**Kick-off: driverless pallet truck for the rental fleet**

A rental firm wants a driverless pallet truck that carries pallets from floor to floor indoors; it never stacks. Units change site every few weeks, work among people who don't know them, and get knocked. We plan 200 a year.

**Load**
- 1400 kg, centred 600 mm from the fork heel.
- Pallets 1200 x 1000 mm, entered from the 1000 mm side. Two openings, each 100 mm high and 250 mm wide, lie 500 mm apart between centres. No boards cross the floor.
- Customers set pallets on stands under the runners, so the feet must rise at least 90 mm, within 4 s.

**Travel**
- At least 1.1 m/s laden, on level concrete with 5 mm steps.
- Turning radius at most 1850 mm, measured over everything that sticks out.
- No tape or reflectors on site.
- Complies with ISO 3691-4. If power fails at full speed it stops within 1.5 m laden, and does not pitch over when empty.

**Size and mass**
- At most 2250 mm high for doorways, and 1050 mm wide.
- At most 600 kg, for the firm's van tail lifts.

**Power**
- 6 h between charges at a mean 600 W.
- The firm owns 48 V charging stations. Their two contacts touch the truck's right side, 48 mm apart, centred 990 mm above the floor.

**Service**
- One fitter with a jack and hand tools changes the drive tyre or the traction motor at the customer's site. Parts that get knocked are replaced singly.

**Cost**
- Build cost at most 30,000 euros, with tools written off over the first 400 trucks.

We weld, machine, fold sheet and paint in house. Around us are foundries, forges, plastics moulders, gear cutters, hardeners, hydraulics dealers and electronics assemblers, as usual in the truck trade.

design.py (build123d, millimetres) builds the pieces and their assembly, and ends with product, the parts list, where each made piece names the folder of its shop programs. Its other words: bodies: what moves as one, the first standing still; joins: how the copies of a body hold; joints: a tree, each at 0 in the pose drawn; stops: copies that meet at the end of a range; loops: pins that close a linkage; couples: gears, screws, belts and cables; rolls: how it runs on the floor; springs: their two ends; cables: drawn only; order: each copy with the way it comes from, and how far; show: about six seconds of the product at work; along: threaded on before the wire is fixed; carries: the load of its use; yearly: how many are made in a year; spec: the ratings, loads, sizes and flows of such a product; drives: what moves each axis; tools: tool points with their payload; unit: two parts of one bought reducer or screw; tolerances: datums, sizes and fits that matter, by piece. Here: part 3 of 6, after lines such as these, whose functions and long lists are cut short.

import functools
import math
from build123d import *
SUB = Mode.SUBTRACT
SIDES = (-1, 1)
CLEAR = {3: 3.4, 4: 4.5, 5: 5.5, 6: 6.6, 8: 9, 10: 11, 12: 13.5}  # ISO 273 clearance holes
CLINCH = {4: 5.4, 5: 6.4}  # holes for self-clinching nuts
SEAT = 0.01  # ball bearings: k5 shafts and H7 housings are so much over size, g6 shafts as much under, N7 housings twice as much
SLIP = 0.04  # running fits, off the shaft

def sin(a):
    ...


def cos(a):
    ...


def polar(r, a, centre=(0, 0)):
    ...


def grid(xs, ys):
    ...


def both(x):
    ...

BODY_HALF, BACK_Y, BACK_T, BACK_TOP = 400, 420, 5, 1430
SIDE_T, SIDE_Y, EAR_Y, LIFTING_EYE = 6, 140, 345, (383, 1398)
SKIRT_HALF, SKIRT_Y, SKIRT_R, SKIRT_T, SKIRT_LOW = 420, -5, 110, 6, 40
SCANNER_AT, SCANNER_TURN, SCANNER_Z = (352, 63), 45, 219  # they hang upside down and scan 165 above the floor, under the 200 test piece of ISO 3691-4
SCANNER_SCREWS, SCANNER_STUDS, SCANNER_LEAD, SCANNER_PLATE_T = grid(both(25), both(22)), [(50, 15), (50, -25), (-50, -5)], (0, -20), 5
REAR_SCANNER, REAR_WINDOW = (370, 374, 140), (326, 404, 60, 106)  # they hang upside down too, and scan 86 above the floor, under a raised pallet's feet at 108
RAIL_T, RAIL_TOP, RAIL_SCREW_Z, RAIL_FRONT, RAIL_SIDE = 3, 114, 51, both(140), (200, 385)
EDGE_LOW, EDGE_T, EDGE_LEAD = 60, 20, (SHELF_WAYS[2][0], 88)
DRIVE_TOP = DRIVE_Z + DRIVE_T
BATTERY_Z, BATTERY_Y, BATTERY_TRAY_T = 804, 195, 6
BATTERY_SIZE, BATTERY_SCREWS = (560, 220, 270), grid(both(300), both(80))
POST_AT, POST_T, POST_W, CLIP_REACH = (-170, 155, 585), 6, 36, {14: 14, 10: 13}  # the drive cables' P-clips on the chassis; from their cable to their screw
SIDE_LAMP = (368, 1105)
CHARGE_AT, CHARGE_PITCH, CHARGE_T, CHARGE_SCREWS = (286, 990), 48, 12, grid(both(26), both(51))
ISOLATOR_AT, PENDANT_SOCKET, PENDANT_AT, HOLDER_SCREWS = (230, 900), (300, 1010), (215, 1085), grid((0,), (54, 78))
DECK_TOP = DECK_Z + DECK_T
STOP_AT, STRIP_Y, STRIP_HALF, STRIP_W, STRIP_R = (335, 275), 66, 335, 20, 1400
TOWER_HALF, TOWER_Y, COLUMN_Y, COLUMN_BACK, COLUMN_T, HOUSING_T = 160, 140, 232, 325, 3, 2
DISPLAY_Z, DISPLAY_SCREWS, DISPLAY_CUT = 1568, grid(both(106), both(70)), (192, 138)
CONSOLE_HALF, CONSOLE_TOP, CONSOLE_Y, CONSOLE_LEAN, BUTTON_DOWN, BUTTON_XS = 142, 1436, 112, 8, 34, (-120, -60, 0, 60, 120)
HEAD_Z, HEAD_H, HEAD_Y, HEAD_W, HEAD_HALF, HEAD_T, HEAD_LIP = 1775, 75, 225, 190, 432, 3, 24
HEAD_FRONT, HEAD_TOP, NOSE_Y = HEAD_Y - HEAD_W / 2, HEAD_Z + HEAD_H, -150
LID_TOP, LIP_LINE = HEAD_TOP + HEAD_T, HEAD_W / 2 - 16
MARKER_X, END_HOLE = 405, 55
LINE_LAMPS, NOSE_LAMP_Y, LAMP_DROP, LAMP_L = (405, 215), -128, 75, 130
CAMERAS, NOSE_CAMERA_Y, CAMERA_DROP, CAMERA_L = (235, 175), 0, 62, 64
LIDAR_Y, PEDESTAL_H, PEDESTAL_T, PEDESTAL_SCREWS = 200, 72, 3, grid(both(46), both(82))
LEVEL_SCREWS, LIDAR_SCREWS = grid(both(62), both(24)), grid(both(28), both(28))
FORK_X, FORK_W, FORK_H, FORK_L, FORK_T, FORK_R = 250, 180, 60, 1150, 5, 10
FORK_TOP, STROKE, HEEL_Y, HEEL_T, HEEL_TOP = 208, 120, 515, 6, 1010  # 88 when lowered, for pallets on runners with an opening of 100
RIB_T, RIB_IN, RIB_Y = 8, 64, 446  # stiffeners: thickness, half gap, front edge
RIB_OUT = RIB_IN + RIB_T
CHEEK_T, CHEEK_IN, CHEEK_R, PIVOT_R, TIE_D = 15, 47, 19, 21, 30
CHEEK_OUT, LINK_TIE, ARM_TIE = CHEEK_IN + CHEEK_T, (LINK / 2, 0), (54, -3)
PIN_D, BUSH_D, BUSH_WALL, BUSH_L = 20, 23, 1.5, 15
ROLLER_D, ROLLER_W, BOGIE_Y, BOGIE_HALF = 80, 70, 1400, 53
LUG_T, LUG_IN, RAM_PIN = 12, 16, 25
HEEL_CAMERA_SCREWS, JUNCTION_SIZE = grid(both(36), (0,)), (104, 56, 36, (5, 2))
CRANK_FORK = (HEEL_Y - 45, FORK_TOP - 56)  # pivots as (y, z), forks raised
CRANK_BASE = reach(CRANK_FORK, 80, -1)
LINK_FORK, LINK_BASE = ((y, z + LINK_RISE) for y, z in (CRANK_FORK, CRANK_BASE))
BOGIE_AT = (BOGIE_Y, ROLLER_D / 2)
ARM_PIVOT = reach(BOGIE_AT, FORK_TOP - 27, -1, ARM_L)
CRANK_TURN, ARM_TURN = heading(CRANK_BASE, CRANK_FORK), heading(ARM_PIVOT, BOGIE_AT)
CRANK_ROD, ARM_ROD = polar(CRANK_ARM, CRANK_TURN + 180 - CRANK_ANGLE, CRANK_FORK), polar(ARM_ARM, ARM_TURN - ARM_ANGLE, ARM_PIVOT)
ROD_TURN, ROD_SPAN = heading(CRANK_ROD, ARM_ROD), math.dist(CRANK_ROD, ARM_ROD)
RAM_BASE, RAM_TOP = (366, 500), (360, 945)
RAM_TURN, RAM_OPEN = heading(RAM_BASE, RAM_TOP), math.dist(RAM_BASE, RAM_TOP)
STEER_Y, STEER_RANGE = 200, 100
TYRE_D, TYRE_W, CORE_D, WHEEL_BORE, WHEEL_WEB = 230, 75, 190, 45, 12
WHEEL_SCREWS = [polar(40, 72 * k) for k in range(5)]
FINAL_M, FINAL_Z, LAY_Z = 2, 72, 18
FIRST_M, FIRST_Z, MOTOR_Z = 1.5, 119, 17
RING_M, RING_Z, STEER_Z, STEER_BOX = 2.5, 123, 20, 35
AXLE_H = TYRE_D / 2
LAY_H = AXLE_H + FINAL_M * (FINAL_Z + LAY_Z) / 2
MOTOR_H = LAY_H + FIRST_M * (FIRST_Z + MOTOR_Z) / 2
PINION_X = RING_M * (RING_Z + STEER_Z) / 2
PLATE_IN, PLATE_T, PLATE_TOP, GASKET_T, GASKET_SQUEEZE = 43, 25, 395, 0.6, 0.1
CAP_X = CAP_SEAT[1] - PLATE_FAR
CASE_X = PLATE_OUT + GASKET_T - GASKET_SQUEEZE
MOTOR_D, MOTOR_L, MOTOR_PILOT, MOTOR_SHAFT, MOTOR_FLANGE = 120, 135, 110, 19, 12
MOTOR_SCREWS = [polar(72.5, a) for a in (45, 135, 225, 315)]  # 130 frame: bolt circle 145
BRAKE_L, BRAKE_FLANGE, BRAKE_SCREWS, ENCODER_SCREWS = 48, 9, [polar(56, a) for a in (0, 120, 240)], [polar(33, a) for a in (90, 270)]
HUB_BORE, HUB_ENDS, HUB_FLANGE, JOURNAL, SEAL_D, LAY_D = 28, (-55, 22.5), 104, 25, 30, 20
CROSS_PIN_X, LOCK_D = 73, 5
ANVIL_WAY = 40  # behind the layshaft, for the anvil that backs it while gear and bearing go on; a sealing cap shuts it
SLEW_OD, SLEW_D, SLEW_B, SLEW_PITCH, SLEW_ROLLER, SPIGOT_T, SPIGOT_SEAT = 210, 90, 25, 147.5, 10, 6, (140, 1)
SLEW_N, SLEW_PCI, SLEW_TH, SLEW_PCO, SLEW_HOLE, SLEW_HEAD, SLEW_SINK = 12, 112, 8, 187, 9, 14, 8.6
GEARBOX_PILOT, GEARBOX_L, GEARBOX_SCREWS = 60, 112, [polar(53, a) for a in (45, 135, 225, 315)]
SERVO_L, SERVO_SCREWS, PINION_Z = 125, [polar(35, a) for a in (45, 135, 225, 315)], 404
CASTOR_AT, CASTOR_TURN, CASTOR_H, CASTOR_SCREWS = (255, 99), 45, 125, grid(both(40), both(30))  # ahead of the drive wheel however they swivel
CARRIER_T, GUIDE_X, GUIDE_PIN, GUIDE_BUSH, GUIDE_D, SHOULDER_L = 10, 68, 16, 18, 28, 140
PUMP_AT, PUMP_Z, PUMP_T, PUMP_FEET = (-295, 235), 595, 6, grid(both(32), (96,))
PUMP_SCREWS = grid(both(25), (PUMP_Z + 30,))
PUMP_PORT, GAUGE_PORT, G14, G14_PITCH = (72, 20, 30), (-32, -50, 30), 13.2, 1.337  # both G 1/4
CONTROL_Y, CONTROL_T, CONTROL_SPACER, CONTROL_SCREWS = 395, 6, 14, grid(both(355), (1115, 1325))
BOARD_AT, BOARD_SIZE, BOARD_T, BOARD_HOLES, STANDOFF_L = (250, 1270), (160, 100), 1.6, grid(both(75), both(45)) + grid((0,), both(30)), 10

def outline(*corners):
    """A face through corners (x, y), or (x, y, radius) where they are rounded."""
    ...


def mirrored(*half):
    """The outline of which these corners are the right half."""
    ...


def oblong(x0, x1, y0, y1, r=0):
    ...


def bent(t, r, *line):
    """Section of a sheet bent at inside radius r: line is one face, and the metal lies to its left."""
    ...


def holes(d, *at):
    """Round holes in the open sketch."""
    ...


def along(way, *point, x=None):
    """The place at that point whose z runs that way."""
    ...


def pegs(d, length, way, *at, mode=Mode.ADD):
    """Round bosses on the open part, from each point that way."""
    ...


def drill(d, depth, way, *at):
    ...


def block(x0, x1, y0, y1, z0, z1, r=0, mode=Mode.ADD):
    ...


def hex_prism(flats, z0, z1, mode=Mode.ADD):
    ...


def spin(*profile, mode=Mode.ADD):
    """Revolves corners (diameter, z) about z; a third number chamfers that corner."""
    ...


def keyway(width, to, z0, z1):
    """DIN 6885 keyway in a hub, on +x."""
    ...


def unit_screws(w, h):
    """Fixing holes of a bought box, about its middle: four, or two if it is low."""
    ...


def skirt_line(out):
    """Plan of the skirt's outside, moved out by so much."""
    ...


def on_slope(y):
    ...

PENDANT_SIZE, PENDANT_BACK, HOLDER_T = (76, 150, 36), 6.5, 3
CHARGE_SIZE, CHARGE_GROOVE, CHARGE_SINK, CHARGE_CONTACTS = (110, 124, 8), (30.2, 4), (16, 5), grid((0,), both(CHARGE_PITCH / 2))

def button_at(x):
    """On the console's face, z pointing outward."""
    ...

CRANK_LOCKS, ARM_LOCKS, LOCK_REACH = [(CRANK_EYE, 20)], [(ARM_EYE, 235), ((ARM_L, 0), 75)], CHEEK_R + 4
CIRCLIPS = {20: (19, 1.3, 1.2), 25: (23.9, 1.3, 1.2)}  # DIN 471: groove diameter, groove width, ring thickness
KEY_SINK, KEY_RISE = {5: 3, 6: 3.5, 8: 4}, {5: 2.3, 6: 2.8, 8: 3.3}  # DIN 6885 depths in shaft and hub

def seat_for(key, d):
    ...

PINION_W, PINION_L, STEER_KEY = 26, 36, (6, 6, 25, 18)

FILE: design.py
@functools.cache
def make_flat_screw(d, length):  # ISO 10642
    head, key = {5: (11.2, 3), 8: (17.9, 5)}[d]
    with BuildPart() as screw:
        spin((0, -length), (d, -length, 0.5), (d, (d - head) / 2), (head, 0), (0, 0))
        hex_prism(key, -0.44 * d, 0, SUB)
    return screw.part


def make_set_screw(d, length):  # ISO 4026
    with BuildPart() as screw:
        spin((0, -length), (d, -length, 1), (d, 0, 0.6), (0, 0))
        hex_prism(d / 2, -5, 0, SUB)
    return screw.part


@functools.cache
def make_nut(d, flats, high):
    with BuildPart() as nut:
        spin((d, 0), (flats, 0), (flats / cos(30) + 0.1, 0.12 * high), (flats / cos(30) + 0.1, 0.88 * high), (flats, high), (d, high))
        hex_prism(flats, 0, high, Mode.INTERSECT)
    return nut.part


def make_lock_nut():  # ISO 7040 M8, with a nylon insert in its collar
    with BuildPart() as nut:
        add(make_nut(8, 13, 6.8))
        spin((8, 6.8), (12.2, 6.8), (12.2, 9.2, 0.9), (8, 9.2))
    return nut.part


@functools.cache
def make_ring(bore, outside, long):
    with BuildPart() as ring:
        spin((bore, 0), (outside, 0), (outside, long), (bore, long))
    return ring.part


@functools.cache
def make_dowel(d, length):  # ISO 2338
    with BuildPart() as pin:
        spin((0, 0), (d, 0, 0.6), (d, length, 0.6), (0, length))
    return pin.part


@functools.cache
def make_spring_pin(d, length):  # ISO 8752, about its middle, along x
    wall = {4: 0.8, 5: 1, 8: 1.5, 12: 2.5}[d]
    with BuildPart() as pin:
        pegs(d, length, "+X", (-length / 2, 0, 0))
        drill(d - 2 * wall, length, "+X", (-length / 2, 0, 0))
        block(-length, length, *both(0.06 * d), 0, d, mode=SUB)
    return pin.part


@functools.cache
def make_clinch_nut(d):
    body = {4: 7.9, 5: 8.7}[d]
    with BuildPart() as nut:
        spin((d, -0.9), (CLINCH[d], -0.9), (CLINCH[d], 0), (body, 0), (body, 2), (d, 2))
    return nut.part


@functools.cache
def make_key(width, high, length):  # DIN 6885 A
    with BuildPart() as key:
        with BuildSketch():
            SlotOverall(length, width)
        extrude(amount=high)
        chamfer(key.faces().sort_by(Axis.Z)[0].edges() + key.faces().sort_by(Axis.Z)[-1].edges(), 0.3)
    return key.part


@functools.cache
def make_circlip(d):  # DIN 471
    groove, _, thick = CIRCLIPS[d]
    with BuildPart() as clip:
        with BuildSketch():
            with Locations((0, 0.5)):
                Circle(groove / 2 + 2.2)
            add(oblong(-5.8, 5.8, -groove / 2 - 3.6, 0, 1.5))
            holes(groove, (0, 0))
            add(oblong(-1.8, 1.8, -d, 0), mode=SUB)
            holes(2, *grid(both(3.8), (-groove / 2 - 1.5,)))
        extrude(amount=thick)
    return clip.part


BEARINGS = {6204: (20, 47, 14), 6205: (25, 52, 15)}


@functools.cache
def make_bearing(number, outer):
    bore, outside, wide = BEARINGS[number]
    parting = bore + 0.32 * (outside - bore)
    with BuildPart() as ring:
        if outer:
            spin((parting + 0.4, 0), (outside, 0, 0.3), (outside, wide, 0.3), (parting + 0.4, wide))
        else:
            spin((bore, 0), (parting, 0), (parting, wide), (bore, wide))
    return ring.part


def make_flanged_bush(long):
    with BuildPart() as bush:
        spin((PIN_D, -long), (BUSH_D, -long, 0.5), (BUSH_D, 0), (30, 0), (30, BUSH_WALL), (PIN_D, BUSH_WALL, 0.8))
    return bush.part


def make_lip_seal():
    with BuildPart() as seal:
        spin((SEAL_D + 2, 0), (47, 0, 0.4), (47, 7, 0.4), (44, 7), (44, 2), (35, 2), (34, 6.5), (SEAL_D, 5.5), (SEAL_D, 4.5))
    return seal.part


def make_sealing_cap():
    """Its open side faces the oil."""
    with BuildPart() as cap:
        spin((0, 0), (ANVIL_WAY, 0, 0.4), (ANVIL_WAY, 7, 0.4), (ANVIL_WAY - 4, 7), (ANVIL_WAY - 4, 2), (0, 2))
    return cap.part


def make_oil_plug():  # DIN 908 M12 x 1.5
    with BuildPart() as plug:
        spin((0, -12), (12, -12, 0.8), (12, 0), (17, 0), (17, 3, 0.4), (0, 3))
        hex_prism(6, -4, 3, SUB)
    return plug.part


def make_breather_plug():  # M12 x 1.5
    with BuildPart() as plug:
        spin((0, -9), (12, -9, 0.8), (12, 0), (15, 0), (15, 11, 2), (0, 11))
        hex_prism(17, 0, 5)
        drill(4, 17, "+Z", (0, 0, -9))
        drill(2, 16, "+X", (-8, 0, 7))
    return plug.part


def make_tube_plug(d):
    """Its three thin ribs are drawn into the bore that they grip."""
    ribs = [corner for z in (-13, -9, -5) for corner in ((d - 2, z - 1), (d + 0.6, z), (d + 0.6, z + 0.4), (d - 2, z + 0.4))]
    with BuildPart() as plug:
        spin((0, 0), (0, -1.5), (d - 5, -1.5), (d - 5, -15), (d - 2, -15), *ribs, (d - 2, -1.5), (d - 0.4, -1.5), (d - 0.4, 0))
    return plug.part


def make_hole_plug(d, t):
    with BuildPart() as plug:
        spin((d - 3, 0), (d - 3, -t - 4), (d - 1, -t - 4), (d + 1, -t - 0.5), (d + 1, -t), (d, -t), (d, 0), (d + 5, 0), (d + 5, 1.5, 1), (0, 1.5), (0, 0))
    return plug.part


LUG_PALM, LUG_PALM_T, LUG_END, LUG_TUBE, LUG_BARREL = 13, 2, 23.5, 7.5, 11


def make_cable_lug():
    """16 mm2, M8: its palm lies on z = 0, and the wire leaves along +x."""
    with BuildPart() as lug:
        with BuildSketch(Plane.YZ.offset(LUG_PALM / 2)):
            add(oblong(*both(LUG_PALM / 2), 0, LUG_PALM_T, 0.4))
        with BuildSketch(Plane.YZ.offset(LUG_END - LUG_BARREL)):
            add(oblong(*both(LUG_TUBE / 2), 0, LUG_TUBE, LUG_TUBE / 2 - 0.1))
        loft(ruled=True)
        extrude(outline((-LUG_PALM / 2, -LUG_PALM / 2, LUG_PALM / 2), (LUG_PALM / 2, -LUG_PALM / 2), (LUG_PALM / 2, LUG_PALM / 2), (-LUG_PALM / 2, LUG_PALM / 2, LUG_PALM / 2)), LUG_PALM_T)
        pegs(LUG_TUBE - 0.1, LUG_BARREL, "-X", (LUG_END, 0, LUG_TUBE / 2))
        drill(8.4, LUG_PALM_T, "+Z", (0, 0, 0))
    return lug.part


def make_shoulder_screw():  # ISO 7379; the shoulder ends at z = 0
    with BuildPart() as screw:
        spin((0, -18), (12, -18, 1), (12, 0), (GUIDE_PIN - SLIP, 0), (GUIDE_PIN - SLIP, SHOULDER_L), (24, SHOULDER_L), (24, SHOULDER_L + 11, 1), (0, SHOULDER_L + 11))
        hex_prism(8, SHOULDER_L + 5, SHOULDER_L + 11, SUB)
    return screw.part


def make_standoff():  # M3, male and female
    with BuildPart() as post:
        hex_prism(5.5, 0, STANDOFF_L)
        pegs(3, 6, "-Z", (0, 0, 0))
        drill(3, 7, "-Z", (0, 0, STANDOFF_L))
    return post.part


@functools.cache
def make_grommet(hole, bore, t):
    with BuildPart() as grommet:
        spin((bore, -3), (hole, -3), (hole + 3, -1), (hole + 3, 0), (hole, 0), (hole, t), (hole + 8, t), (hole + 8, t + 3, 1), (bore, t + 3))
    return grommet.part


def make_gland():
    # M16 x 1.5; its seal closes on the cable, and is drawn open
    with BuildPart() as gland:
        spin((0, -8), (16, -8), (16, 1), (15.2, 1), (15.2, 5.5), (21.2, 5.5), (21.2, 19), (20.1, 20.1), (15.2, 25), (0, 25))
        hex_prism(19, 0, 3.5)
        drill(10, 33, "+Z", (0, 0, -8))
    return gland.part


CLIP_W, CLIP_T, CLIP_LINER, CLIP_BEND, CLIP_WIDE = 12, 0.8, 1.5, 1.5, 14.4
CLIP_RUBBER, CLIP_LEGS = {14: (6.48, 292), 10: (5.34, 285)}, 2 * CLIP_T + 0.2  # its run along the lower leg, and its angle round the loop


def make_clip_band(d):
    r, b, end = d / 2 + CLIP_LINER + CLIP_T / 2, CLIP_BEND + CLIP_T / 2, CLIP_REACH[d] + 6  # to the middle of the band: the loop, the upper leg's bend
    zl, zu = r + CLIP_T / 2, CLIP_LEGS - CLIP_T / 2
    fall = math.degrees(math.asin((zl - zu - b) / (r + b)))
    xb = (r + b) * cos(fall)
    with BuildPart() as band:
        with BuildLine(Plane.XZ) as path:
            Line((end, CLIP_T / 2), (0, CLIP_T / 2))
            CenterArc((0, zl), r, -90, -270 - fall)
            CenterArc((xb, zu + b), b, 180 - fall, 90 + fall)
            Line((xb, zu), (end, zu))
        with BuildSketch(Plane(origin=(end, 0, CLIP_T / 2), x_dir=(0, 1, 0), z_dir=(-1, 0, 0))):
            Rectangle(CLIP_W, CLIP_T)
        sweep(path=path.line)
        drill(5.3, 5, "+Z", (CLIP_REACH[d], 0, 0))
        fillet(band.edges().filter_by(Axis.Z).group_by(Axis.X)[-1], 0.4 * CLIP_W)
    return band.part


def make_clip_liner(d):
    with BuildPart() as liner:
        with BuildSketch(Plane.YZ) as channel:  # grips the band's edges
            with Locations((0, (CLIP_T + CLIP_LINER - 0.8) / 2)):
                Rectangle(CLIP_WIDE, CLIP_T + CLIP_LINER + 0.8)
            with Locations((0, CLIP_T / 2)):
                Rectangle(CLIP_W + 0.1, CLIP_T + 0.1, mode=SUB)
            with Locations((0, -0.5)):
                Rectangle(CLIP_W - 4, 1.2, mode=SUB)
        extrude(amount=CLIP_RUBBER[d][0])
        revolve(channel.sketch, axis=Axis((0, 0, d / 2 + CLIP_LINER + CLIP_T), (0, 1, 0)), revolution_arc=CLIP_RUBBER[d][1])
        split(bisect_by=Plane.XY)  # the screw presses the lips flat
    return liner.part


# ---------------------------------------------------------------- bought units: wheels and drives
def make_tyre():
    with BuildPart() as tyre:
        revolve(Plane.XZ * outline((CORE_D / 2, -TYRE_W / 2), (AXLE_H, -TYRE_W / 2, 7), (AXLE_H, TYRE_W / 2, 7), (CORE_D / 2, TYRE_W / 2)), Axis.Z)
    return tyre.part


def make_wheel_core():
    half, web, rim = TYRE_W / 2, WHEEL_WEB / 2, CORE_D - 24
    with BuildPart() as core:
        spin((WHEEL_BORE, -web, 1), (rim, -web, 5), (rim, -half, 1), (CORE_D, -half), (CORE_D, half), (rim, half, 1), (rim, web, 5), (WHEEL_BORE, web, 1))
        drill(CLEAR[10], WHEEL_WEB, "+Z", *[(x, y, -web) for x, y in WHEEL_SCREWS])
    return core.part


def make_load_roller():
    half, seat, deep = ROLLER_W / 2, 47 - 2 * SEAT, 14  # N7 seats for two 6204, whose outer rings turn
    with BuildPart() as roller:
        spin((seat, -half, 0.5), (ROLLER_D, -half, 3), (ROLLER_D, half, 3), (seat, half, 0.5), (seat, half - deep), (38, half - deep), (38, deep - half), (seat, deep - half))
    return roller.part


def make_slew_outer_ring():
    p, h, c = SLEW_PITCH / 2, SLEW_ROLLER * 0.707, SLEW_B / 2
    with BuildPart() as ring:
        with BuildSketch(Plane.XZ):
            with BuildLine():  # the V is the rollers' track
                Polyline((p + 0.25, 0), (SLEW_OD / 2, 0), (SLEW_OD / 2, SLEW_B), (p + 0.25, SLEW_B), (p + 0.25, c + h), (p + 0.25 + h, c), (p + 0.25, c - h), close=True)
            make_face()
        revolve(axis=Axis.Z)
        chamfer(ring.edges().filter_by(GeomType.CIRCLE).group_by(SortBy.RADIUS)[-1], SLEW_B * 0.05)
        with Locations((0, 0, SLEW_B)):
            with PolarLocations(SLEW_PCO / 2, SLEW_N):
                CounterBoreHole(SLEW_HOLE / 2, SLEW_HEAD / 2, SLEW_SINK)
    return ring.part


def make_slew_inner_ring():
    p, h, c = SLEW_PITCH / 2, SLEW_ROLLER * 0.707, SLEW_B / 2
    with BuildPart() as ring:
        with BuildSketch(Plane.XZ):
            with BuildLine():  # the row of crossed rollers is drawn as one ridge on this ring
                Polyline((SLEW_D / 2, 0), (p - 0.25, 0), (p - 0.25, c - h), (p, c - h), (p + h, c), (p, c + h), (p - 0.25, c + h), (p - 0.25, SLEW_B), (SLEW_D / 2, SLEW_B), close=True)
            make_face()
        revolve(axis=Axis.Z)
        chamfer(ring.edges().filter_by(GeomType.CIRCLE).group_by(SortBy.RADIUS)[0], SLEW_B * 0.05)
        with PolarLocations(SLEW_PCI / 2, SLEW_N):
            Cylinder(SLEW_TH / 2, 2 * SLEW_B, mode=Mode.SUBTRACT)  # tapped through
    return ring.part


BRAKE_SEAT = -MOTOR_L - BRAKE_FLANGE
BRAKE_KEY = (6, 6, 14, BRAKE_SEAT - 11)


def make_motor_stator():
    """Its flange face is z = 0, the shaft points to +z, the terminal box to +y."""
    with BuildPart() as motor:
        block(-65, 65, -65, 65, -MOTOR_FLANGE, 0, 12)
        waist = [(MOTOR_D - 3 * (k % 4 > 1), -30 - 3 * (k // 2 * 2) - 6 * (k % 2)) for k in range(28)]  # cooling ribs
        spin((25.1, 3.5), (MOTOR_PILOT - 0.03, 3.5, 0.8), (MOTOR_PILOT - 0.03, -1), (MOTOR_D, -1), *waist, (MOTOR_D, waist[-1][1]), (MOTOR_D, -MOTOR_L, 1.5), (25.1, -MOTOR_L))
        block(-22, 22, 52, 71, -54, -16, 4)
        spin((0, 4), (25.1, 4), (25.1, -20), (66, -20), (66, 20 - MOTOR_L), (25.1, 20 - MOTOR_L), (25.1, -MOTOR_L), (0, -MOTOR_L), mode=SUB)
        drill(CLEAR[8], MOTOR_FLANGE, "-Z", *[(x, y, 0) for x, y in MOTOR_SCREWS])
        drill(6, 15, "+Z", *[(x, y, -MOTOR_L) for x, y in BRAKE_SCREWS])
    return motor.part


def make_motor_rotor():
    tail = BRAKE_SEAT - BRAKE_L - 14
    with BuildPart() as rotor:
        spin((0, 40), (MOTOR_SHAFT, 40, 1), (MOTOR_SHAFT, 3), (25, 3), (25, -20.2), (64, -20.2), (64, 20.2 - MOTOR_L), (25, 20.2 - MOTOR_L), (25, 1 - MOTOR_L), (MOTOR_SHAFT, 1 - MOTOR_L), (MOTOR_SHAFT, BRAKE_SEAT - 24, 1), (10, BRAKE_SEAT - 24), (10, tail, 0.5), (0, tail))
        drill(5, 22, "+X", (-11, 0, CROSS_PIN_X - PLATE_IN))
        seat_for(BRAKE_KEY, MOTOR_SHAFT)
    return rotor.part


def make_brake_flange():
    """The disc's second friction face, between it and the motor."""
    with BuildPart() as flange:
        spin((45, 0), (127, 0, 0.5), (127, BRAKE_FLANGE, 0.5), (45, BRAKE_FLANGE))
        drill(6.4, BRAKE_FLANGE, "+Z", *[(x, y, 0) for x, y in BRAKE_SCREWS])
    return flange.part


def make_brake_body():
    """Bolts on at z = 0: three sleeves, the armature plate, then the coil."""
    with BuildPart() as brake:
        spin((36, 9.3), (127, 9.3), (127, 16), (120, 16), (120, 16.5), (128, 16.5), (128, BRAKE_L, 1.3), (36, BRAKE_L))
        pegs(10, 10, "+Z", *[(x, -y, 0) for x, y in BRAKE_SCREWS])
        drill(6.4, BRAKE_L, "+Z", *[(x, y, 0) for x, y in BRAKE_SCREWS])
        drill(4, 10, "-Z", *[(x, y, BRAKE_L) for x, y in ENCODER_SCREWS])
    return brake.part


def make_brake_rotor():
    with BuildPart() as disc:
        spin((MOTOR_SHAFT, 0.15), (100, 0.15), (100, 9.15), (34, 9.15), (34, 20), (MOTOR_SHAFT, 20))
        keyway(6, MOTOR_SHAFT / 2 + 2.8, 0, 20)
    return disc.part


def make_encoder():
    with BuildPart() as encoder:
        block(-10, 10, -40, 40, 0, 3, 8)
        spin((0, 24), (54, 24, 2), (54, 0), (0, 0))
        drill(36, 17, "+Z", (0, 0, 0))
        drill(CLEAR[4], 3, "+Z", *[(x, y, 0) for x, y in ENCODER_SCREWS])
    return encoder.part


SHAFT_LOW = PINION_Z + 1 - DRIVE_TOP


def make_gearbox_case():
    """Its flange face is z = 0; the output points down."""
    with BuildPart() as case:
        block(-45, 45, -45, 45, 0, 10, 6)
        block(-32, 32, -32, 32, GEARBOX_L - 26, GEARBOX_L, 6)
        spin((0, -18), (GEARBOX_PILOT - 0.03, -18, 1), (GEARBOX_PILOT - 0.03, 1), (80, 1), (80, GEARBOX_L - 26, 2), (0, GEARBOX_L - 26))
        spin((0, -18), (25.1, -18), (25.1, 12), (58, 12), (58, 61), (24.1, 61), (24.1, GEARBOX_L - 4), (50, GEARBOX_L - 4), (50, GEARBOX_L), (0, GEARBOX_L), mode=SUB)
        drill(CLEAR[6], 10, "+Z", *[(x, y, 0) for x, y in GEARBOX_SCREWS])
        drill(5, 12, "-Z", *[(x, y, GEARBOX_L) for x, y in SERVO_SCREWS])
    return case.part


def make_gearbox_output():
    shoulder = PINION_Z + PINION_L - DRIVE_TOP
    with BuildPart() as shaft:
        spin((0, SHAFT_LOW), (20, SHAFT_LOW, 1), (20, shoulder), (25, shoulder), (25, 12.2), (56, 12.2), (56, 50), (0, 50))
        drill(6, 16, "+Z", (0, 0, SHAFT_LOW))
        seat_for((*STEER_KEY[:3], STEER_KEY[3] + PINION_Z - DRIVE_TOP), 20)
    return shaft.part


SERVO_KEY = (5, 5, 20, -18)


def make_gearbox_input():
    with BuildPart() as sun:
        spin((0, 50.5), (40, 50.5), (40, 60.8), (24, 60.8), (24, GEARBOX_L - 6), (14, GEARBOX_L - 6), (14, GEARBOX_L - 32), (0, GEARBOX_L - 32))
        keyway(5, 9.3, GEARBOX_L - 32, GEARBOX_L)
    return sun.part


def make_servo_stator():
    with BuildPart() as servo:
        block(-30, 30, -30, 30, 0, 8, 4)
        spin((0, -3), (49.97, -3, 0.5), (49.97, 1), (59, 1), (59, SERVO_L - 30), (56, SERVO_L - 30), (56, SERVO_L, 3), (0, SERVO_L))
        block(-9, 9, 20, 40, 45, 65, 2)  # power socket
        block(-9, 9, 20, 40, 100, 118, 2)  # encoder socket
        spin((0, -3), (14.1, -3), (14.1, 14), (32, 14), (32, 80), (0, 80), mode=SUB)
        drill(CLEAR[5], 8, "+Z", *[(x, y, 0) for x, y in SERVO_SCREWS])
    return servo.part


def make_servo_rotor():
    with BuildPart() as rotor:
        spin((0, -30), (14, -30, 0.8), (14, 14.2), (31, 14.2), (31, 79.8), (0, 79.8))
        seat_for(SERVO_KEY, 14)
    return rotor.part


CASTOR_D = 100  # wheel diameter
CASTOR_W = 40  # tread width
CASTOR_PL = 100  # plate length
CASTOR_PW = 85  # plate width

CASTOR_PT = 4  # plate thickness
CASTOR_HX = 80  # bolt holes apart, along the plate's length
CASTOR_HY = 60  # bolt holes apart, along its width
CASTOR_HOLE = 9  # bolt hole
CASTOR_OFF = 38  # axle behind the swivel axis
CASTOR_HUB = 48  # hub length, between the fork's legs
CASTOR_AXLE = 10  # axle bolt
CASTOR_T = 4  # fork sheet thickness
CASTOR_RACE = 64  # diameter of the swivel bearing
CASTOR_RH = 10  # height of the swivel bearing


def make_castor_plate():
    with BuildPart() as plate:
        with Locations((0, 0, -CASTOR_PT / 2)):
            Box(CASTOR_PL, CASTOR_PW, CASTOR_PT)
        fillet(plate.edges().filter_by(Axis.Z), 2.5 * CASTOR_PT)
        with GridLocations(CASTOR_HX, CASTOR_HY, 2, 2):
            Hole(CASTOR_HOLE / 2)
        with Locations((0, 0, -CASTOR_PT)):  # upper ball race
            Cone(0.36 * CASTOR_RACE, 0.46 * CASTOR_RACE, 0.45 * CASTOR_RH, rotation=(180, 0, 0), align=(Align.CENTER, Align.CENTER, Align.MIN))
        floor = CASTOR_PT + CASTOR_RH + CASTOR_T
        with Locations((0, 0, -(floor + CASTOR_PT) / 2 - 0.2)):  # king pin, riveted under the fork
            Cylinder(CASTOR_AXLE / 2 + 1, floor + 0.4 - CASTOR_PT)
        with Locations((0, 0, -floor - 0.2)):
            Cone(0.8 * CASTOR_AXLE + 1, 0.6 * CASTOR_AXLE, 0.3 * CASTOR_AXLE, rotation=(180, 0, 0), align=(Align.CENTER, Align.CENTER, Align.MIN))
        Cylinder(0.8 * CASTOR_AXLE, CASTOR_PT, mode=Mode.SUBTRACT)  # the pin's head lies sunk in the plate
    return plate.part


def make_castor_fork():
    top, axle = -CASTOR_PT - CASTOR_RH, CASTOR_D / 2 - CASTOR_H
    with BuildPart() as fork:
        with BuildSketch(Plane.YZ):  # bent sheet: a crown and two legs
            with Locations((0, top - CASTOR_H)):
                RectangleRounded(CASTOR_HUB + 2 * CASTOR_T, 2 * CASTOR_H, 2.5 * CASTOR_T)
                RectangleRounded(CASTOR_HUB, 2 * CASTOR_H - 2 * CASTOR_T, 1.5 * CASTOR_T, mode=Mode.SUBTRACT)
        extrude(amount=2 * CASTOR_D, both=True)
        with BuildSketch(Plane.XZ):  # outline from the side
            with Locations((-CASTOR_OFF, axle)):
                Circle(1.3 * CASTOR_AXLE)
            with Locations((0, top - CASTOR_RH / 2)):
                Rectangle(CASTOR_RACE, CASTOR_RH)
            make_hull()
        extrude(amount=CASTOR_D, both=True, mode=Mode.INTERSECT)
        with Locations((0, 0, top)):  # lower ball race
            Cone(CASTOR_RACE / 2, 0.46 * CASTOR_RACE, 0.5 * CASTOR_RH, align=(Align.CENTER, Align.CENTER, Align.MIN))
        with Locations((0, 0, top)):
            Cylinder(CASTOR_AXLE / 2 + 1.1, 3 * CASTOR_RH, mode=Mode.SUBTRACT)
        with Locations(Location((-CASTOR_OFF, 0, axle), (90, 0, 0))):
            Cylinder(CASTOR_AXLE / 2, CASTOR_HUB + 2 * CASTOR_T + 1.6 * CASTOR_AXLE)
        for side in (-1, 1):  # bolt head and nut
            with BuildSketch(Plane((-CASTOR_OFF, side * (CASTOR_HUB / 2 + CASTOR_T), axle), (1, 0, 0), (0, side, 0))):
                RegularPolygon(0.8 * CASTOR_AXLE, 6, major_radius=False)
            extrude(amount=0.65 * CASTOR_AXLE)
    return fork.part


def make_castor_wheel():
    with BuildPart() as wheel:
        with Locations(Location((-CASTOR_OFF, 0, CASTOR_D / 2 - CASTOR_H), (90, 0, 0))):
            Cylinder(CASTOR_D / 2, CASTOR_W)
        fillet(wheel.edges().filter_by(GeomType.CIRCLE), 0.16 * CASTOR_W)
        for side in (-1, 1):
            with Locations(Location((-CASTOR_OFF, side * CASTOR_W / 2, CASTOR_D / 2 - CASTOR_H), (90, 0, 0))):
                Cylinder(0.38 * CASTOR_D, 0.06 * CASTOR_W, mode=Mode.SUBTRACT)  # the rim lies in from the tread
                Cylinder(0.33 * CASTOR_D, 0.6 * CASTOR_W, mode=Mode.SUBTRACT)
        with Locations(Location((-CASTOR_OFF, 0, CASTOR_D / 2 - CASTOR_H), (90, 0, 0))):
            Cylinder(0.9 * CASTOR_AXLE + 2, CASTOR_HUB - 0.4)
            Cylinder(CASTOR_AXLE / 2 + 0.1, 2 * CASTOR_HUB, mode=Mode.SUBTRACT)
    return wheel.part


# ---------------------------------------------------------------- bought units: hydraulics
RAM_CLOSED, RAM_PORTS = RAM_OPEN - STROKE - 0.1, (55, 211)


def ram_eye(z, way):
    pegs(50, 30, "+X", (-15, 0, z))
    block(-15, 15, -20, 20, *sorted((z, z + way * 33)))
    drill(RAM_PIN + 0.1, 30, "+X", (-15, 0, z))


def make_cylinder_barrel():
    """From its foot pin up along z; the G 3/8 ports face -y."""
    with BuildPart() as barrel:
        spin((0, 32), (60, 32, 2), (60, 284, 2), (0, 284))
        pegs(25, 40, "-Y", *[(0, 0, z) for z in RAM_PORTS])
        spin((0, 51), (50, 51), (50, 211.3), (30.1, 211.3), (30.1, 284), (0, 284), mode=SUB)
        drill(16.7, 12, "+Y", *[(0, -40, z) for z in RAM_PORTS])
        ram_eye(0, 1)
    return barrel.part


def make_cylinder_rod():
    """From its top pin down."""
    tail = 51 - RAM_CLOSED
    with BuildPart() as rod:
        spin((0, tail), (49.9, tail), (49.9, tail + 40), (30, tail + 40), (30, -28), (0, -28))
        ram_eye(0, -1)
    return rod.part


def make_port_fitting(long):
    """G 3/8: the burst valve, or the short breather."""
    with BuildPart() as fitting:
        hex_prism(22, 0, long)
        pegs(16.7, 10, "-Z", (0, 0, 0))
        pegs(16, 8, "+Z", (0, 0, long))
    return fitting.part


BURST_L, ELBOW_NUT, ELBOW_R, FERRULE_D, FERRULE_L = 30, 16, 14, 19, 32
HOSE_END_L, GAUGE_L = 13 + FERRULE_L, 58


def make_hose_elbow():
    """Its swivel nut stands on z = 0, and the hose leaves the ferrule along +x."""
    with BuildPart() as elbow:
        hex_prism(19, 0, ELBOW_NUT)
        with BuildSketch(Plane.XY.offset(ELBOW_NUT)):
            Circle(5)
        revolve(axis=Axis((ELBOW_R, 0, ELBOW_NUT), (0, 1, 0)), revolution_arc=90)
        pegs(FERRULE_D, FERRULE_L, "+X", (ELBOW_R, 0, ELBOW_NUT + ELBOW_R))
        drill(16, 7, "+Z", (0, 0, 0))  # M16 x 1.5
    return elbow.part


def make_hose_end():
    with BuildPart() as end:
        spin((0, -10), (G14, -10, 0.8), (G14, HOSE_END_L - FERRULE_L), (FERRULE_D, HOSE_END_L - FERRULE_L), (FERRULE_D, HOSE_END_L, 1), (0, HOSE_END_L))
        hex_prism(19, 0, 8)
    return end.part


def make_pressure_sensor():
    with BuildPart() as sensor:
        spin((0, -10), (G14, -10, 0.8), (G14, 0), (19, 0), (19, 44, 1), (12, 44), (12, GAUGE_L), (0, GAUGE_L))
        hex_prism(22, 0, 10)
    return sensor.part


def make_power_pack():
    with BuildPart() as pack:
        block(-50, 50, -50, 50, 0, 60, 4)  # manifold
        spin((0, 60), (99, 60), (99, 170), (95, 170), (95, 190, 4), (0, 190))  # motor
        spin((0, -120), (98, -120, 8), (98, 0), (0, 0))  # tank
        pegs(10, 22, "+X", *[(40, y, 150) for y in both(16)])  # the motor's studs
        pegs(36, 52, "-Y", (10, -50, 30))  # lowering valve's coil
        pegs(20, 24, "-X", (-50, 0, 30))  # relief valve
        pegs(24, 22, "-X", PUMP_PORT)
        drill(G14, 12, "-X", PUMP_PORT)
        drill(G14, 12, "+Y", GAUGE_PORT)
        pegs(22, 18, "-Y", (0, -45, -22))  # filler cap
        drill(8, 18, "-Y", *[(x, 50, z - PUMP_Z) for x, z in PUMP_SCREWS])
    return pack.part


# ---------------------------------------------------------------- bought units: electrics and sensors
BATTERY_POSTS = {"plus": (-1, -55, 200), "minus": (-1, 70, 225), "charge plus": (1, -60, 210), "charge minus": (1, -60, 162), "data": (1, 70, 245)}


def make_battery():
    long, deep, high = BATTERY_SIZE
    with BuildPart() as battery:
        block(*both(long / 2), *both(deep / 2), 0, high - 20, 6)
        block(*both(long / 2 + 2), *both(deep / 2 + 2), high - 20, high, 8)
        block(*both(long / 2 + 34), *both(deep / 2 - 14), 0, 4, 8)
        drill(CLEAR[6], 4, "+Z", *[(x, y, 0) for x, y in BATTERY_SCREWS])
        for x in both(170):  # two handles to draw it out by
            extrude(Pos(x, -deep / 2, 150) * oblong(-70, 70, -45, 20, 18), 8, both=True)
            extrude(Pos(x, -deep / 2, 150) * outline((-58, -33, 6), (58, -33, 6), (58, 0), (-58, 0)), 8, both=True, mode=SUB)
        for s, y, z in BATTERY_POSTS.values():
            pegs(24, 12, (s, 0, 0), (s * long / 2, y, z))
    return battery.part


def unit_base(w, h):
    block(*both(w / 2), *both(h / 2), 0, 4, 4)
    drill(CLEAR[4], 4, "+Z", *[(x, y, 0) for x, y in unit_screws(w, h)])


PLUG_L, PLUG_ROW = 10, 15


def plug_places(w, columns, rows):
    """Across the bottom of a box, and out from its base."""
    return [((w - 32) * ((k + 0.5) / columns - 0.5), 12 + PLUG_ROW * row) for row in range(rows) for k in range(columns)]


def make_box(w, h, deep, plugs, fins=False):
    """An electronic unit on a flanged base, with keyed plugs in its sockets along the bottom."""
    half = w / 2 - 16
    with BuildPart() as unit:
        unit_base(w, h)
        block(-half, half, -h / 2, h / 2, 4, deep, 1)
        for x, z in plug_places(w, *plugs):
            extrude(Plane.XZ.offset(h / 2) * Pos(x, z) * mirrored((6, -6), (6, 3), (2, 3), (2, 6)), PLUG_L, dir=(0, -1, 0))
        if fins:
            with Locations((0, 0, deep)), GridLocations(10, 0, int(half / 5) - 1, 1):
                Box(5, h, 16, mode=SUB)
    return unit.part


STUD_PITCH = 28


def stud_places(w, studs):
    span = STUD_PITCH if studs == 2 else w - 46
    return [span * (k / (studs - 1) - 0.5) for k in range(studs)]


def make_contactor(w, h, deep, studs):
    with BuildPart() as contactor:
        unit_base(w, h)
        spin((0, 4), (54, 4), (54, deep - 14, 3), (0, deep - 14))
        block(-8, 8, 20, 33, 8, 22, 1)  # the coil's plug
        pegs(10, 14, "+Z", *[(x, 0, deep - 14) for x in stud_places(w, studs)])
    return contactor.part


def make_stud_block(w, h, deep, studs):
    """Two fuses in their holder, fed from the first stud, or a bus bar on its insulator."""
    with BuildPart() as holder:
        unit_base(w, h)
        block(*both(w / 2 - 16), -14, 14, 4, deep - 14, 3)
        pegs(10, 14, "+Z", *[(x, 0, deep - 14) for x in stud_places(w, studs)])
    return holder.part


def make_barrel_sensor():
    """M12 x 1; its face is z = 0 and its lead leaves toward +z."""
    with BuildPart() as sensor:
        spin((0, 0), (12, 0, 0.6), (12, 45), (9, 45), (9, 52), (0, 52))
    return sensor.part


def make_scanner_base():
    with BuildPart() as base:
        block(-38, 38, -38, 38, 0, 40, 12)
        drill(5, 10, "+Z", *[(x, y, 0) for x, y in SCANNER_SCREWS])
    return base.part


def make_scanner_optics():
    with BuildPart() as optics:
        spin((0, 40), (56, 40), (70, 68), (72, 68), (72, 75, 2), (0, 75))
    return optics.part


def make_contact_edge():
    with BuildPart() as edge:
        extrude(Plane.XY.offset(EDGE_LOW) * bent(EDGE_T, SKIRT_R + RAIL_T, *skirt_line(RAIL_T + EDGE_T)), RAIL_TOP - EDGE_LOW)
        outside = Wire([e for e in outline(*[(*p, r) for p, r in zip(skirt_line(RAIL_T + EDGE_T), (0, *[SKIRT_R + RAIL_T + EDGE_T] * 2, 0))]).edges() if e.center().Y < BACK_Y - 1])
        fillet([e for e in edge.edges() if abs(e.tangent_at().Z) < 0.1 and outside.distance_to((e.center().X, e.center().Y, 0)) < 0.1], 14)
    return edge.part


def make_light_strip():
    with BuildPart() as strip:
        with BuildSketch():
            with Locations((0, on_slope(STRIP_Y) + STRIP_R)):
                Circle(STRIP_R)
                Circle(STRIP_R - STRIP_W, mode=SUB)
            add(oblong(*both(STRIP_HALF), on_slope(0), 0), mode=Mode.INTERSECT)
        extrude(amount=10)
        fillet(strip.faces().sort_by(Axis.Z)[-1].edges(), 4)
    return strip.part


STOP_D = 22  # threaded body in the hole
STOP_COLLAR = 29.5  # collar diameter
STOP_COLLAR_H = 11  # collar height
STOP_HEAD = 40  # mushroom head diameter
STOP_HEAD_H = 19  # head height
STOP_RISE = 39  # head's top above the panel, without a key
STOP_TRAVEL = 5  # travel to the latch
STOP_KEY_D = 0  # lock barrel in the head, 0 for twist release
STOP_PANEL = 2  # panel thickness that it is drawn for
STOP_MAX_PANEL = 5  # thickest panel
STOP_NUT = 29  # fixing ring diameter
STOP_NUT_H = 6  # fixing ring height
STOP_DEEP = 47  # depth behind the panel's front, without solder tabs
STOP_BLOCK_W = 10  # width of one contact block
STOP_BLOCK_L = 38  # length of the contact blocks
STOP_BLOCKS = 2  # contact blocks side by side
STOP_SCREW = 5.5  # head of a terminal screw, turned from behind (0: solder tabs)
STOP_TERM_W = 0  # solder tab's width (0: screw terminals)
STOP_TERM_T = 0  # solder tab's thickness
STOP_TERM_L = 0  # solder tab's length


def make_stop_body():
    with BuildPart() as body:
        Cylinder(STOP_COLLAR / 2, STOP_COLLAR_H, align=(Align.CENTER, Align.CENTER, Align.MIN))
        fillet(body.edges().group_by(Axis.Z)[-1], 1.2)
        Cylinder(STOP_D / 2, STOP_MAX_PANEL + STOP_NUT_H + 2, rotation=(180, 0, 0), align=(Align.CENTER, Align.CENTER, Align.MIN))
        with Locations((0, 0, STOP_COLLAR_H)):
            Cylinder(0.41 * STOP_D + 0.15, 2 * STOP_TRAVEL + 2, mode=Mode.SUBTRACT)  # the head's stem slides here
    return body.part


def make_stop_head():
    with BuildPart() as head:
        with Locations((0, 0, STOP_RISE - STOP_HEAD_H / 2)):
            Cylinder(STOP_HEAD / 2, STOP_HEAD_H)
        fillet(head.edges().group_by(Axis.Z)[-1], 0.5 * STOP_HEAD_H)
        fillet(head.edges().group_by(Axis.Z)[0], 1.5)
        with Locations((0, 0, STOP_COLLAR_H - 0.8)):
            Cylinder(0.41 * STOP_D, STOP_RISE - STOP_COLLAR_H - 2, align=(Align.CENTER, Align.CENTER, Align.MIN))
        if STOP_KEY_D:
            with Locations((0, 0, STOP_RISE - 1)):
                Cylinder(STOP_KEY_D / 2, 5, align=(Align.CENTER, Align.CENTER, Align.MIN))
            with Locations((0, 0, STOP_RISE + 4)):
                Box(2, 0.55 * STOP_KEY_D, 6, mode=Mode.SUBTRACT)  # keyway
        else:
            with BuildSketch(Plane.XY.offset(STOP_RISE)):  # arrows that show the way to turn
                for a in (0, 120, 240):
                    SlotArc(CenterArc((0, 0), 0.19 * STOP_HEAD, a, 60), 0.035 * STOP_HEAD)
                    with Locations(Location((0.19 * STOP_HEAD * math.cos(math.radians(a)), 0.19 * STOP_HEAD * math.sin(math.radians(a)), 0), (0, 0, a + 30))):
                        RegularPolygon(0.07 * STOP_HEAD, 3)
            extrude(amount=-0.7, mode=Mode.SUBTRACT)
    return head.part


def make_stop_nut():
    with BuildPart() as nut:
        with Locations((0, 0, -STOP_PANEL - STOP_NUT_H / 2)):
            Cylinder(STOP_NUT / 2, STOP_NUT_H)
            with PolarLocations(STOP_NUT / 2, 12):
                Cylinder(0.05 * STOP_NUT, STOP_NUT_H, mode=Mode.SUBTRACT)
            Cylinder(STOP_D / 2, STOP_NUT_H, mode=Mode.SUBTRACT)
    return nut.part


def make_stop_contacts():
    top = -STOP_MAX_PANEL - STOP_NUT_H - 2
    with BuildPart() as contacts:
        with Locations((0, 0, top - 3)):
            Box(STOP_COLLAR, STOP_COLLAR, 6)  # coupling on the body's end
        fillet(contacts.edges().filter_by(Axis.Z), 2)
        with Locations((0, 0, (top - 6 - STOP_DEEP) / 2)):
            with GridLocations(STOP_BLOCK_W, 0, STOP_BLOCKS, 1):
                Box(STOP_BLOCK_W - 0.3, STOP_BLOCK_L, STOP_DEEP + top - 6)
        if STOP_SCREW:
            with GridLocations(STOP_BLOCK_W, STOP_BLOCK_L, STOP_BLOCKS, 2):
                with Locations((0, 0, 8 - STOP_DEEP)):
                    Box(4.5, 12, 4.5, mode=Mode.SUBTRACT)  # the wire goes in at the block's end
            with GridLocations(STOP_BLOCK_W, STOP_BLOCK_L - 10, STOP_BLOCKS, 2):
                with Locations((0, 0, -STOP_DEEP)):
                    Cylinder(STOP_SCREW / 2 + 0.5, 6, mode=Mode.SUBTRACT)
                with Locations((0, 0, 2.2 - STOP_DEEP)):
                    Cylinder(STOP_SCREW / 2, 2.4)  # terminal screw, sunk
                with Locations((0, 0, 1 - STOP_DEEP)):
                    Box(STOP_SCREW, 1, 1.6, mode=Mode.SUBTRACT)
        else:
            with Locations((0, 0, -STOP_DEEP - STOP_TERM_L / 2)):
                with GridLocations(STOP_BLOCK_W, STOP_BLOCK_L - 1.6 * STOP_TERM_W, STOP_BLOCKS, 2):
                    Box(STOP_TERM_W, STOP_TERM_T, STOP_TERM_L)
    return contacts.part


OPERATOR_TAIL = [(0, -22), (22, -22, 0.6), (22, -20), (21, -20), (21, -18), (22, -18), (22, 0)]  # the contact block clips into the groove


def make_contact_block():
    with BuildPart() as contacts:
        block(-15, 15, -18, 18, -48, -16, 3)
        spin((0, -22), (22, -22), (22, -19.9), (21.2, -19.9), (21.2, -19.2), (22, -18.1), (22, -16), (0, -16), mode=SUB)
    return contacts.part


def make_button():
    with BuildPart() as button:
        spin(*OPERATOR_TAIL, (30, 0), (30, 10, 1.5), (23, 10), (23, 13, 1), (0, 13))
    return button.part


def make_key_switch():
    with BuildPart() as switch:
        spin(*OPERATOR_TAIL, (30, 0), (30, 12, 1.5), (0, 12))
        extrude(Plane.YZ * oblong(-11, 11, 10, 34, 5), 1.5, both=True)
    return switch.part


def make_dome_lamp(high):
    """A 22 mm panel lamp, or the flat buzzer."""
    with BuildPart() as lamp:
        spin((0, -30), (22, -30, 0.6), (22, 0), (0, 0))
        revolve(Plane.XZ * outline((0, 0), (22, 0), (22, high, high / 2), (0, high)), Axis.Z)
    return lamp.part


def make_marker_lamp(w, h, deep):
    with BuildPart() as lamp:
        block(*both(w / 2), *both(h / 2), 0, deep, 10)
        fillet(lamp.faces().sort_by(Axis.Z)[-1].edges(), 7)
        pegs(12, 18, "-Z", (0, 0, 0))
    return lamp.part


def make_antenna():
    with BuildPart() as antenna:
        spin((0, -14), (12, -14, 0.6), (12, 0), (22, 0), (22, 14, 3), (15, 14), (12, 112, 3), (0, 112))
    return antenna.part


def make_pendant_socket():
    with BuildPart() as socket:
        spin((0, -18), (12, -18, 0.6), (12, 0), (19, 0), (19, 6), (15, 6), (15, 20, 1), (0, 20))
    return socket.part


def make_pendant():
    wide, high, deep = PENDANT_SIZE
    with BuildPart() as pendant:
        block(*both(wide / 2), 0, high, PENDANT_BACK, PENDANT_BACK + deep, 12)
        fillet(pendant.faces().filter_by(Plane.XY).edges(), 6)
        pegs(14, 3, "+Z", *[(x, y, PENDANT_BACK + deep) for x, y in grid(both(17), (62, 88, 114))])
        pegs(20, PENDANT_BACK - HOLDER_T, "+Z", *[(x, 66, HOLDER_T) for x in both(19)])  # its magnets
    return pendant.part


def make_isolator_body():
    with BuildPart() as body:
        block(-32, 32, -32, 32, -SIDE_T - 44, -SIDE_T, 6)
        spin((0, -SIDE_T), (22, -SIDE_T), (22, 10, 0.6), (10, 10), (10, 22), (0, 22))
        pegs(10, 14, "-Z", *[(x, 0, -SIDE_T - 44) for x in both(STUD_PITCH / 2)])
    return body.part


def make_isolator_knob():
    with BuildPart() as knob:
        spin((10, 11), (40, 11), (40, 24, 3), (0, 24), (0, 22), (10, 22))
        block(-5, 5, -22, 22, 23, 36, 4)
    return knob.part


def make_display_body():
    (w, h), (x, y) = DISPLAY_CUT, DISPLAY_SCREWS[-1]
    with BuildPart() as display:
        block(*both(x + 9), *both(y + 12), 0, 6, 8)
        block(*both(w / 2 - 1), *both(h / 2 - 1), -34, 0, 4)
        block(-78, 78, -44, 44, 4, 6, mode=SUB)
        drill(CLEAR[4], 6, "+Z", *[(x, y, 0) for x, y in DISPLAY_SCREWS])
    return display.part


def make_display_screen():
    with BuildPart() as screen:
        block(-78, 78, -44, 44, 4, 5.5)
    return screen.part


def make_line_lamp():
    """Pivots about x and shines along z."""
    with BuildPart() as lamp:
        extrude(Plane.YZ * oblong(-21, 21, -24, 16, 6), LAMP_L / 2, both=True)
        with Locations((0, 0, -24)), GridLocations(12, 0, 8, 1):
            Box(5, 42, 10, mode=SUB)
        for s in SIDES:
            drill(6, 12, (-s, 0, 0), (s * LAMP_L / 2, 0, 0))
    return lamp.part


def make_line_lens():
    with BuildPart() as lens:
        block(*both(LAMP_L / 2 - 3), -15, 15, 16, 28, 10)
        fillet(lens.faces().sort_by(Axis.Z)[-1].edges(), 8)
    return lens.part


def make_camera():
    """Pivots about x and looks along z."""
    with BuildPart() as camera:
        extrude(Plane.YZ * oblong(-24, 24, -24, 24, 6), CAMERA_L / 2, both=True)
        for s in SIDES:
            drill(6, 12, (-s, 0, 0), (s * CAMERA_L / 2, 0, 0))
            pegs(20, 3, "+Z", (s * 15, 0, 24))
            drill(14, 2, "-Z", (s * 15, 0, 27))
    return camera.part


def make_pallet_camera():
    with BuildPart() as camera:
        block(-46, 46, -22, 22, 0, 42, 6)
        pegs(18, 3, "-Z", *[(x, 0, 0) for x in both(10)])
        drill(5, 10, "+Z", *[(x, y, 0) for x, y in HEEL_CAMERA_SCREWS])
    return camera.part


def make_lidar_housing():
    with BuildPart() as lidar:
        spin((0, 0), (102, 0, 1), (102, 22, 1), (84, 22), (84, 62), (102, 62, 1), (102, 78, 4), (0, 78))
        drill(5, 10, "+Z", *[(x, y, 0) for x, y in LIDAR_SCREWS])
    return lidar.part


def make_lidar_window():
    with BuildPart() as window:
        spin((84, 22), (99, 22), (99, 62), (84, 62))
    return window.part


# ---------------------------------------------------------------- where each copy stands
def side(x, y=0, z=0, turn=0):
    """Lays a sketch on the side view, its thickness toward +x."""
    return Pos(x, y, z) * Plane.YZ.location * Rot(0, 0, turn)


def front(y, x=0, z=0):
    """Lays a sketch on the front view, its thickness toward -y."""
    return Pos(x, y, z) * Plane.XZ.location


def on(place, points, z=0):
    return [place * Pos(x, y, z) for x, y in points]


def spot(place, *point):
    return (place * Pos(*point)).position


def under(place, z=0):
    """The same place turned over, at its height z."""
    return place * Pos(0, 0, z) * Rot(180, 0, 0)


def pair(x, half, y, z):
    """Two places on one axis along x, each pointing outward."""
    return [along((s, 0, 0), x + s * half, y, z) for s in SIDES]


def cheeks(at, turn):
    return [side(x + start, *at, turn) for x in FORKS for start in (-CHEEK_OUT, CHEEK_IN)]


def key_at(shaft, key, d):
    return shaft * Pos(d / 2 - KEY_SINK[key[0]], 0, key[3]) * Rot(0, 90, 0)


def on_rod(x, run):
    return along((0, cos(ROD_TURN), sin(ROD_TURN)), x, *polar(run, ROD_TURN, CRANK_ROD))


def upright(x, y, z):
    """A spring pin's place, by its middle."""
    return Pos(x, y, z) * Rot(0, 90, 0)


def behind(places, grip):
    """Where the nuts of these screws sit."""
    return [under(at, -grip) for at in places]


def unit_at(y, unit):
    return front(y, *unit[0])


FORKS, HERE, STEER = both(FORK_X), Location(), Pos(0, STEER_Y, 0)
RIBS = [x + start for x in FORKS for start in (-RIB_OUT, RIB_IN)]
LAY_TURN = 90 + 180 / LAY_Z  # each gear stands with a tooth in its partner's gap
MOTOR_TURN = 90 - (LAY_TURN - 90) % (360 / FIRST_Z) * FIRST_Z / MOTOR_Z
AXLE, LAY, MOTOR, ROTOR = side(0, STEER_Y, AXLE_H, 90), side(0, STEER_Y, LAY_H, LAY_TURN), side(PLATE_IN, STEER_Y, MOTOR_H), side(PLATE_IN, STEER_Y, MOTOR_H, MOTOR_TURN)
CASE, CAP, BRAKE, TABLE = side(CASE_X, STEER_Y), under(side(CAP_X, STEER_Y, AXLE_H)), under(MOTOR, BRAKE_SEAT), STEER * Pos(0, 0, PLATE_TOP)
GEARBOX, SERVO = STEER * Pos(PINION_X, 0, DRIVE_TOP), STEER * Pos(PINION_X, 0, DRIVE_TOP + GEARBOX_L)
PINION = STEER * Pos(PINION_X, 0, PINION_Z) * Rot(0, 0, 180 / STEER_Z)
RAM_WAY = (0, cos(RAM_TURN), sin(RAM_TURN))
BARREL, PUMP = along(RAM_WAY, 0, *RAM_BASE), Pos(*PUMP_AT, PUMP_Z)
BURST = BARREL * along("-Y", 0, -40, RAM_PORTS[0])
ELBOW, HOSE_END, GAUGE = BURST * Pos(0, 0, BURST_L + 1) * Rot(0, 0, 180), PUMP * along("+X", *PUMP_PORT), PUMP * along("-Y", *GAUGE_PORT)
CASTORS = [Pos(s * CASTOR_AT[0], CASTOR_AT[1], CASTOR_H) * Rot(0, 0, s * CASTOR_TURN) for s in SIDES]
TRAILING = [Pos(at.position) * Rot(0, 0, -90) for at in CASTORS]
SCANNERS = [under(Pos(s * SCANNER_AT[0], SCANNER_AT[1], SCANNER_Z) * Rot(0, 0, s * SCANNER_TURN)) for s in SIDES]
REAR_BRACKETS = [Pos(s * REAR_SCANNER[0], REAR_SCANNER[1], REAR_SCANNER[2]) for s in SIDES]
REAR_SCANNERS = [under(at * Rot(0, 0, 180)) for at in REAR_BRACKETS]
PIVOTS = [(x, *at) for at in (CRANK_BASE, LINK_BASE, CRANK_FORK, LINK_FORK, ARM_PIVOT) for x in FORKS]
LOCK_TURNS = [CRANK_TURN + turn for _, turn in CRANK_LOCKS] + [ARM_TURN + turn for _, turn in ARM_LOCKS]
LOCKS = [side(x, *at, turn) for at, turn in zip((CRANK_ROD, ARM_ROD, BOGIE_AT), LOCK_TURNS) for x in FORKS]
ROLLERS = [(x, BOGIE_Y + y, ROLLER_D / 2) for x in FORKS for y in both(BOGIE_HALF)]
ROLLER_BEARINGS = [side(x + start, y, z) for x, y, z in ROLLERS for start in (-ROLLER_W / 2, ROLLER_W / 2 - 14)]
BATTERY, CHARGE, HOLDER = Pos(0, BATTERY_Y, BATTERY_Z), along("+X", BODY_HALF, *CHARGE_AT), along("-X", -BODY_HALF, *PENDANT_AT, x="-Y")
CONTACTS, ISOLATOR, SOCKET = on(CHARGE, CHARGE_CONTACTS), along("-X", -BODY_HALF, *ISOLATOR_AT), along("-X", -BODY_HALF, *PENDANT_SOCKET)
BOARD, DISPLAY = front(CONTROL_Y - STANDOFF_L, *BOARD_AT), front(TOWER_Y, 0, DISPLAY_Z)
STOPS, BUTTONS = on(HERE, grid(both(STOP_AT[0]), STOP_AT[1:]), DECK_TOP), [button_at(x) for x in BUTTON_XS]
HEAD, HEAD_MID = Pos(0, 0, HEAD_Z), HEAD_Z + HEAD_H / 2
LAMP_YOKES = [HEAD * Pos(s * LINE_LAMPS[0], LINE_LAMPS[1]) * Rot(0, 0, 90 * s) for s in SIDES] + [HEAD * Pos(0, NOSE_LAMP_Y)]
CAMERA_YOKES = on(HEAD, [*grid(both(CAMERAS[0]), CAMERAS[1:]), (0, NOSE_CAMERA_Y)])
LAMPS = [yoke_at * Pos(0, 0, -LAMP_DROP) * Rot(180 - tilt, 0, 0) for yoke_at, tilt in zip(LAMP_YOKES, (15, 15, 50))]
HEAD_CAMERAS = [yoke_at * Pos(0, 0, -CAMERA_DROP) * Rot(180 - tilt, 0, 0) for yoke_at, tilt in zip(CAMERA_YOKES, (50, 50, 20))]
MARKERS, SIDE_LAMPS = [front(HEAD_FRONT, x, HEAD_MID) for x in both(MARKER_X)], pair(0, BODY_HALF, *SIDE_LAMP)
RED_LAMPS, BUZZER = pair(0, HEAD_HALF + HEAD_T, HEAD_Y + END_HOLE, HEAD_MID), front(NOSE_Y - HEAD_T, END_HOLE, HEAD_MID)
PEDESTAL = Pos(0, LIDAR_Y, LID_TOP)
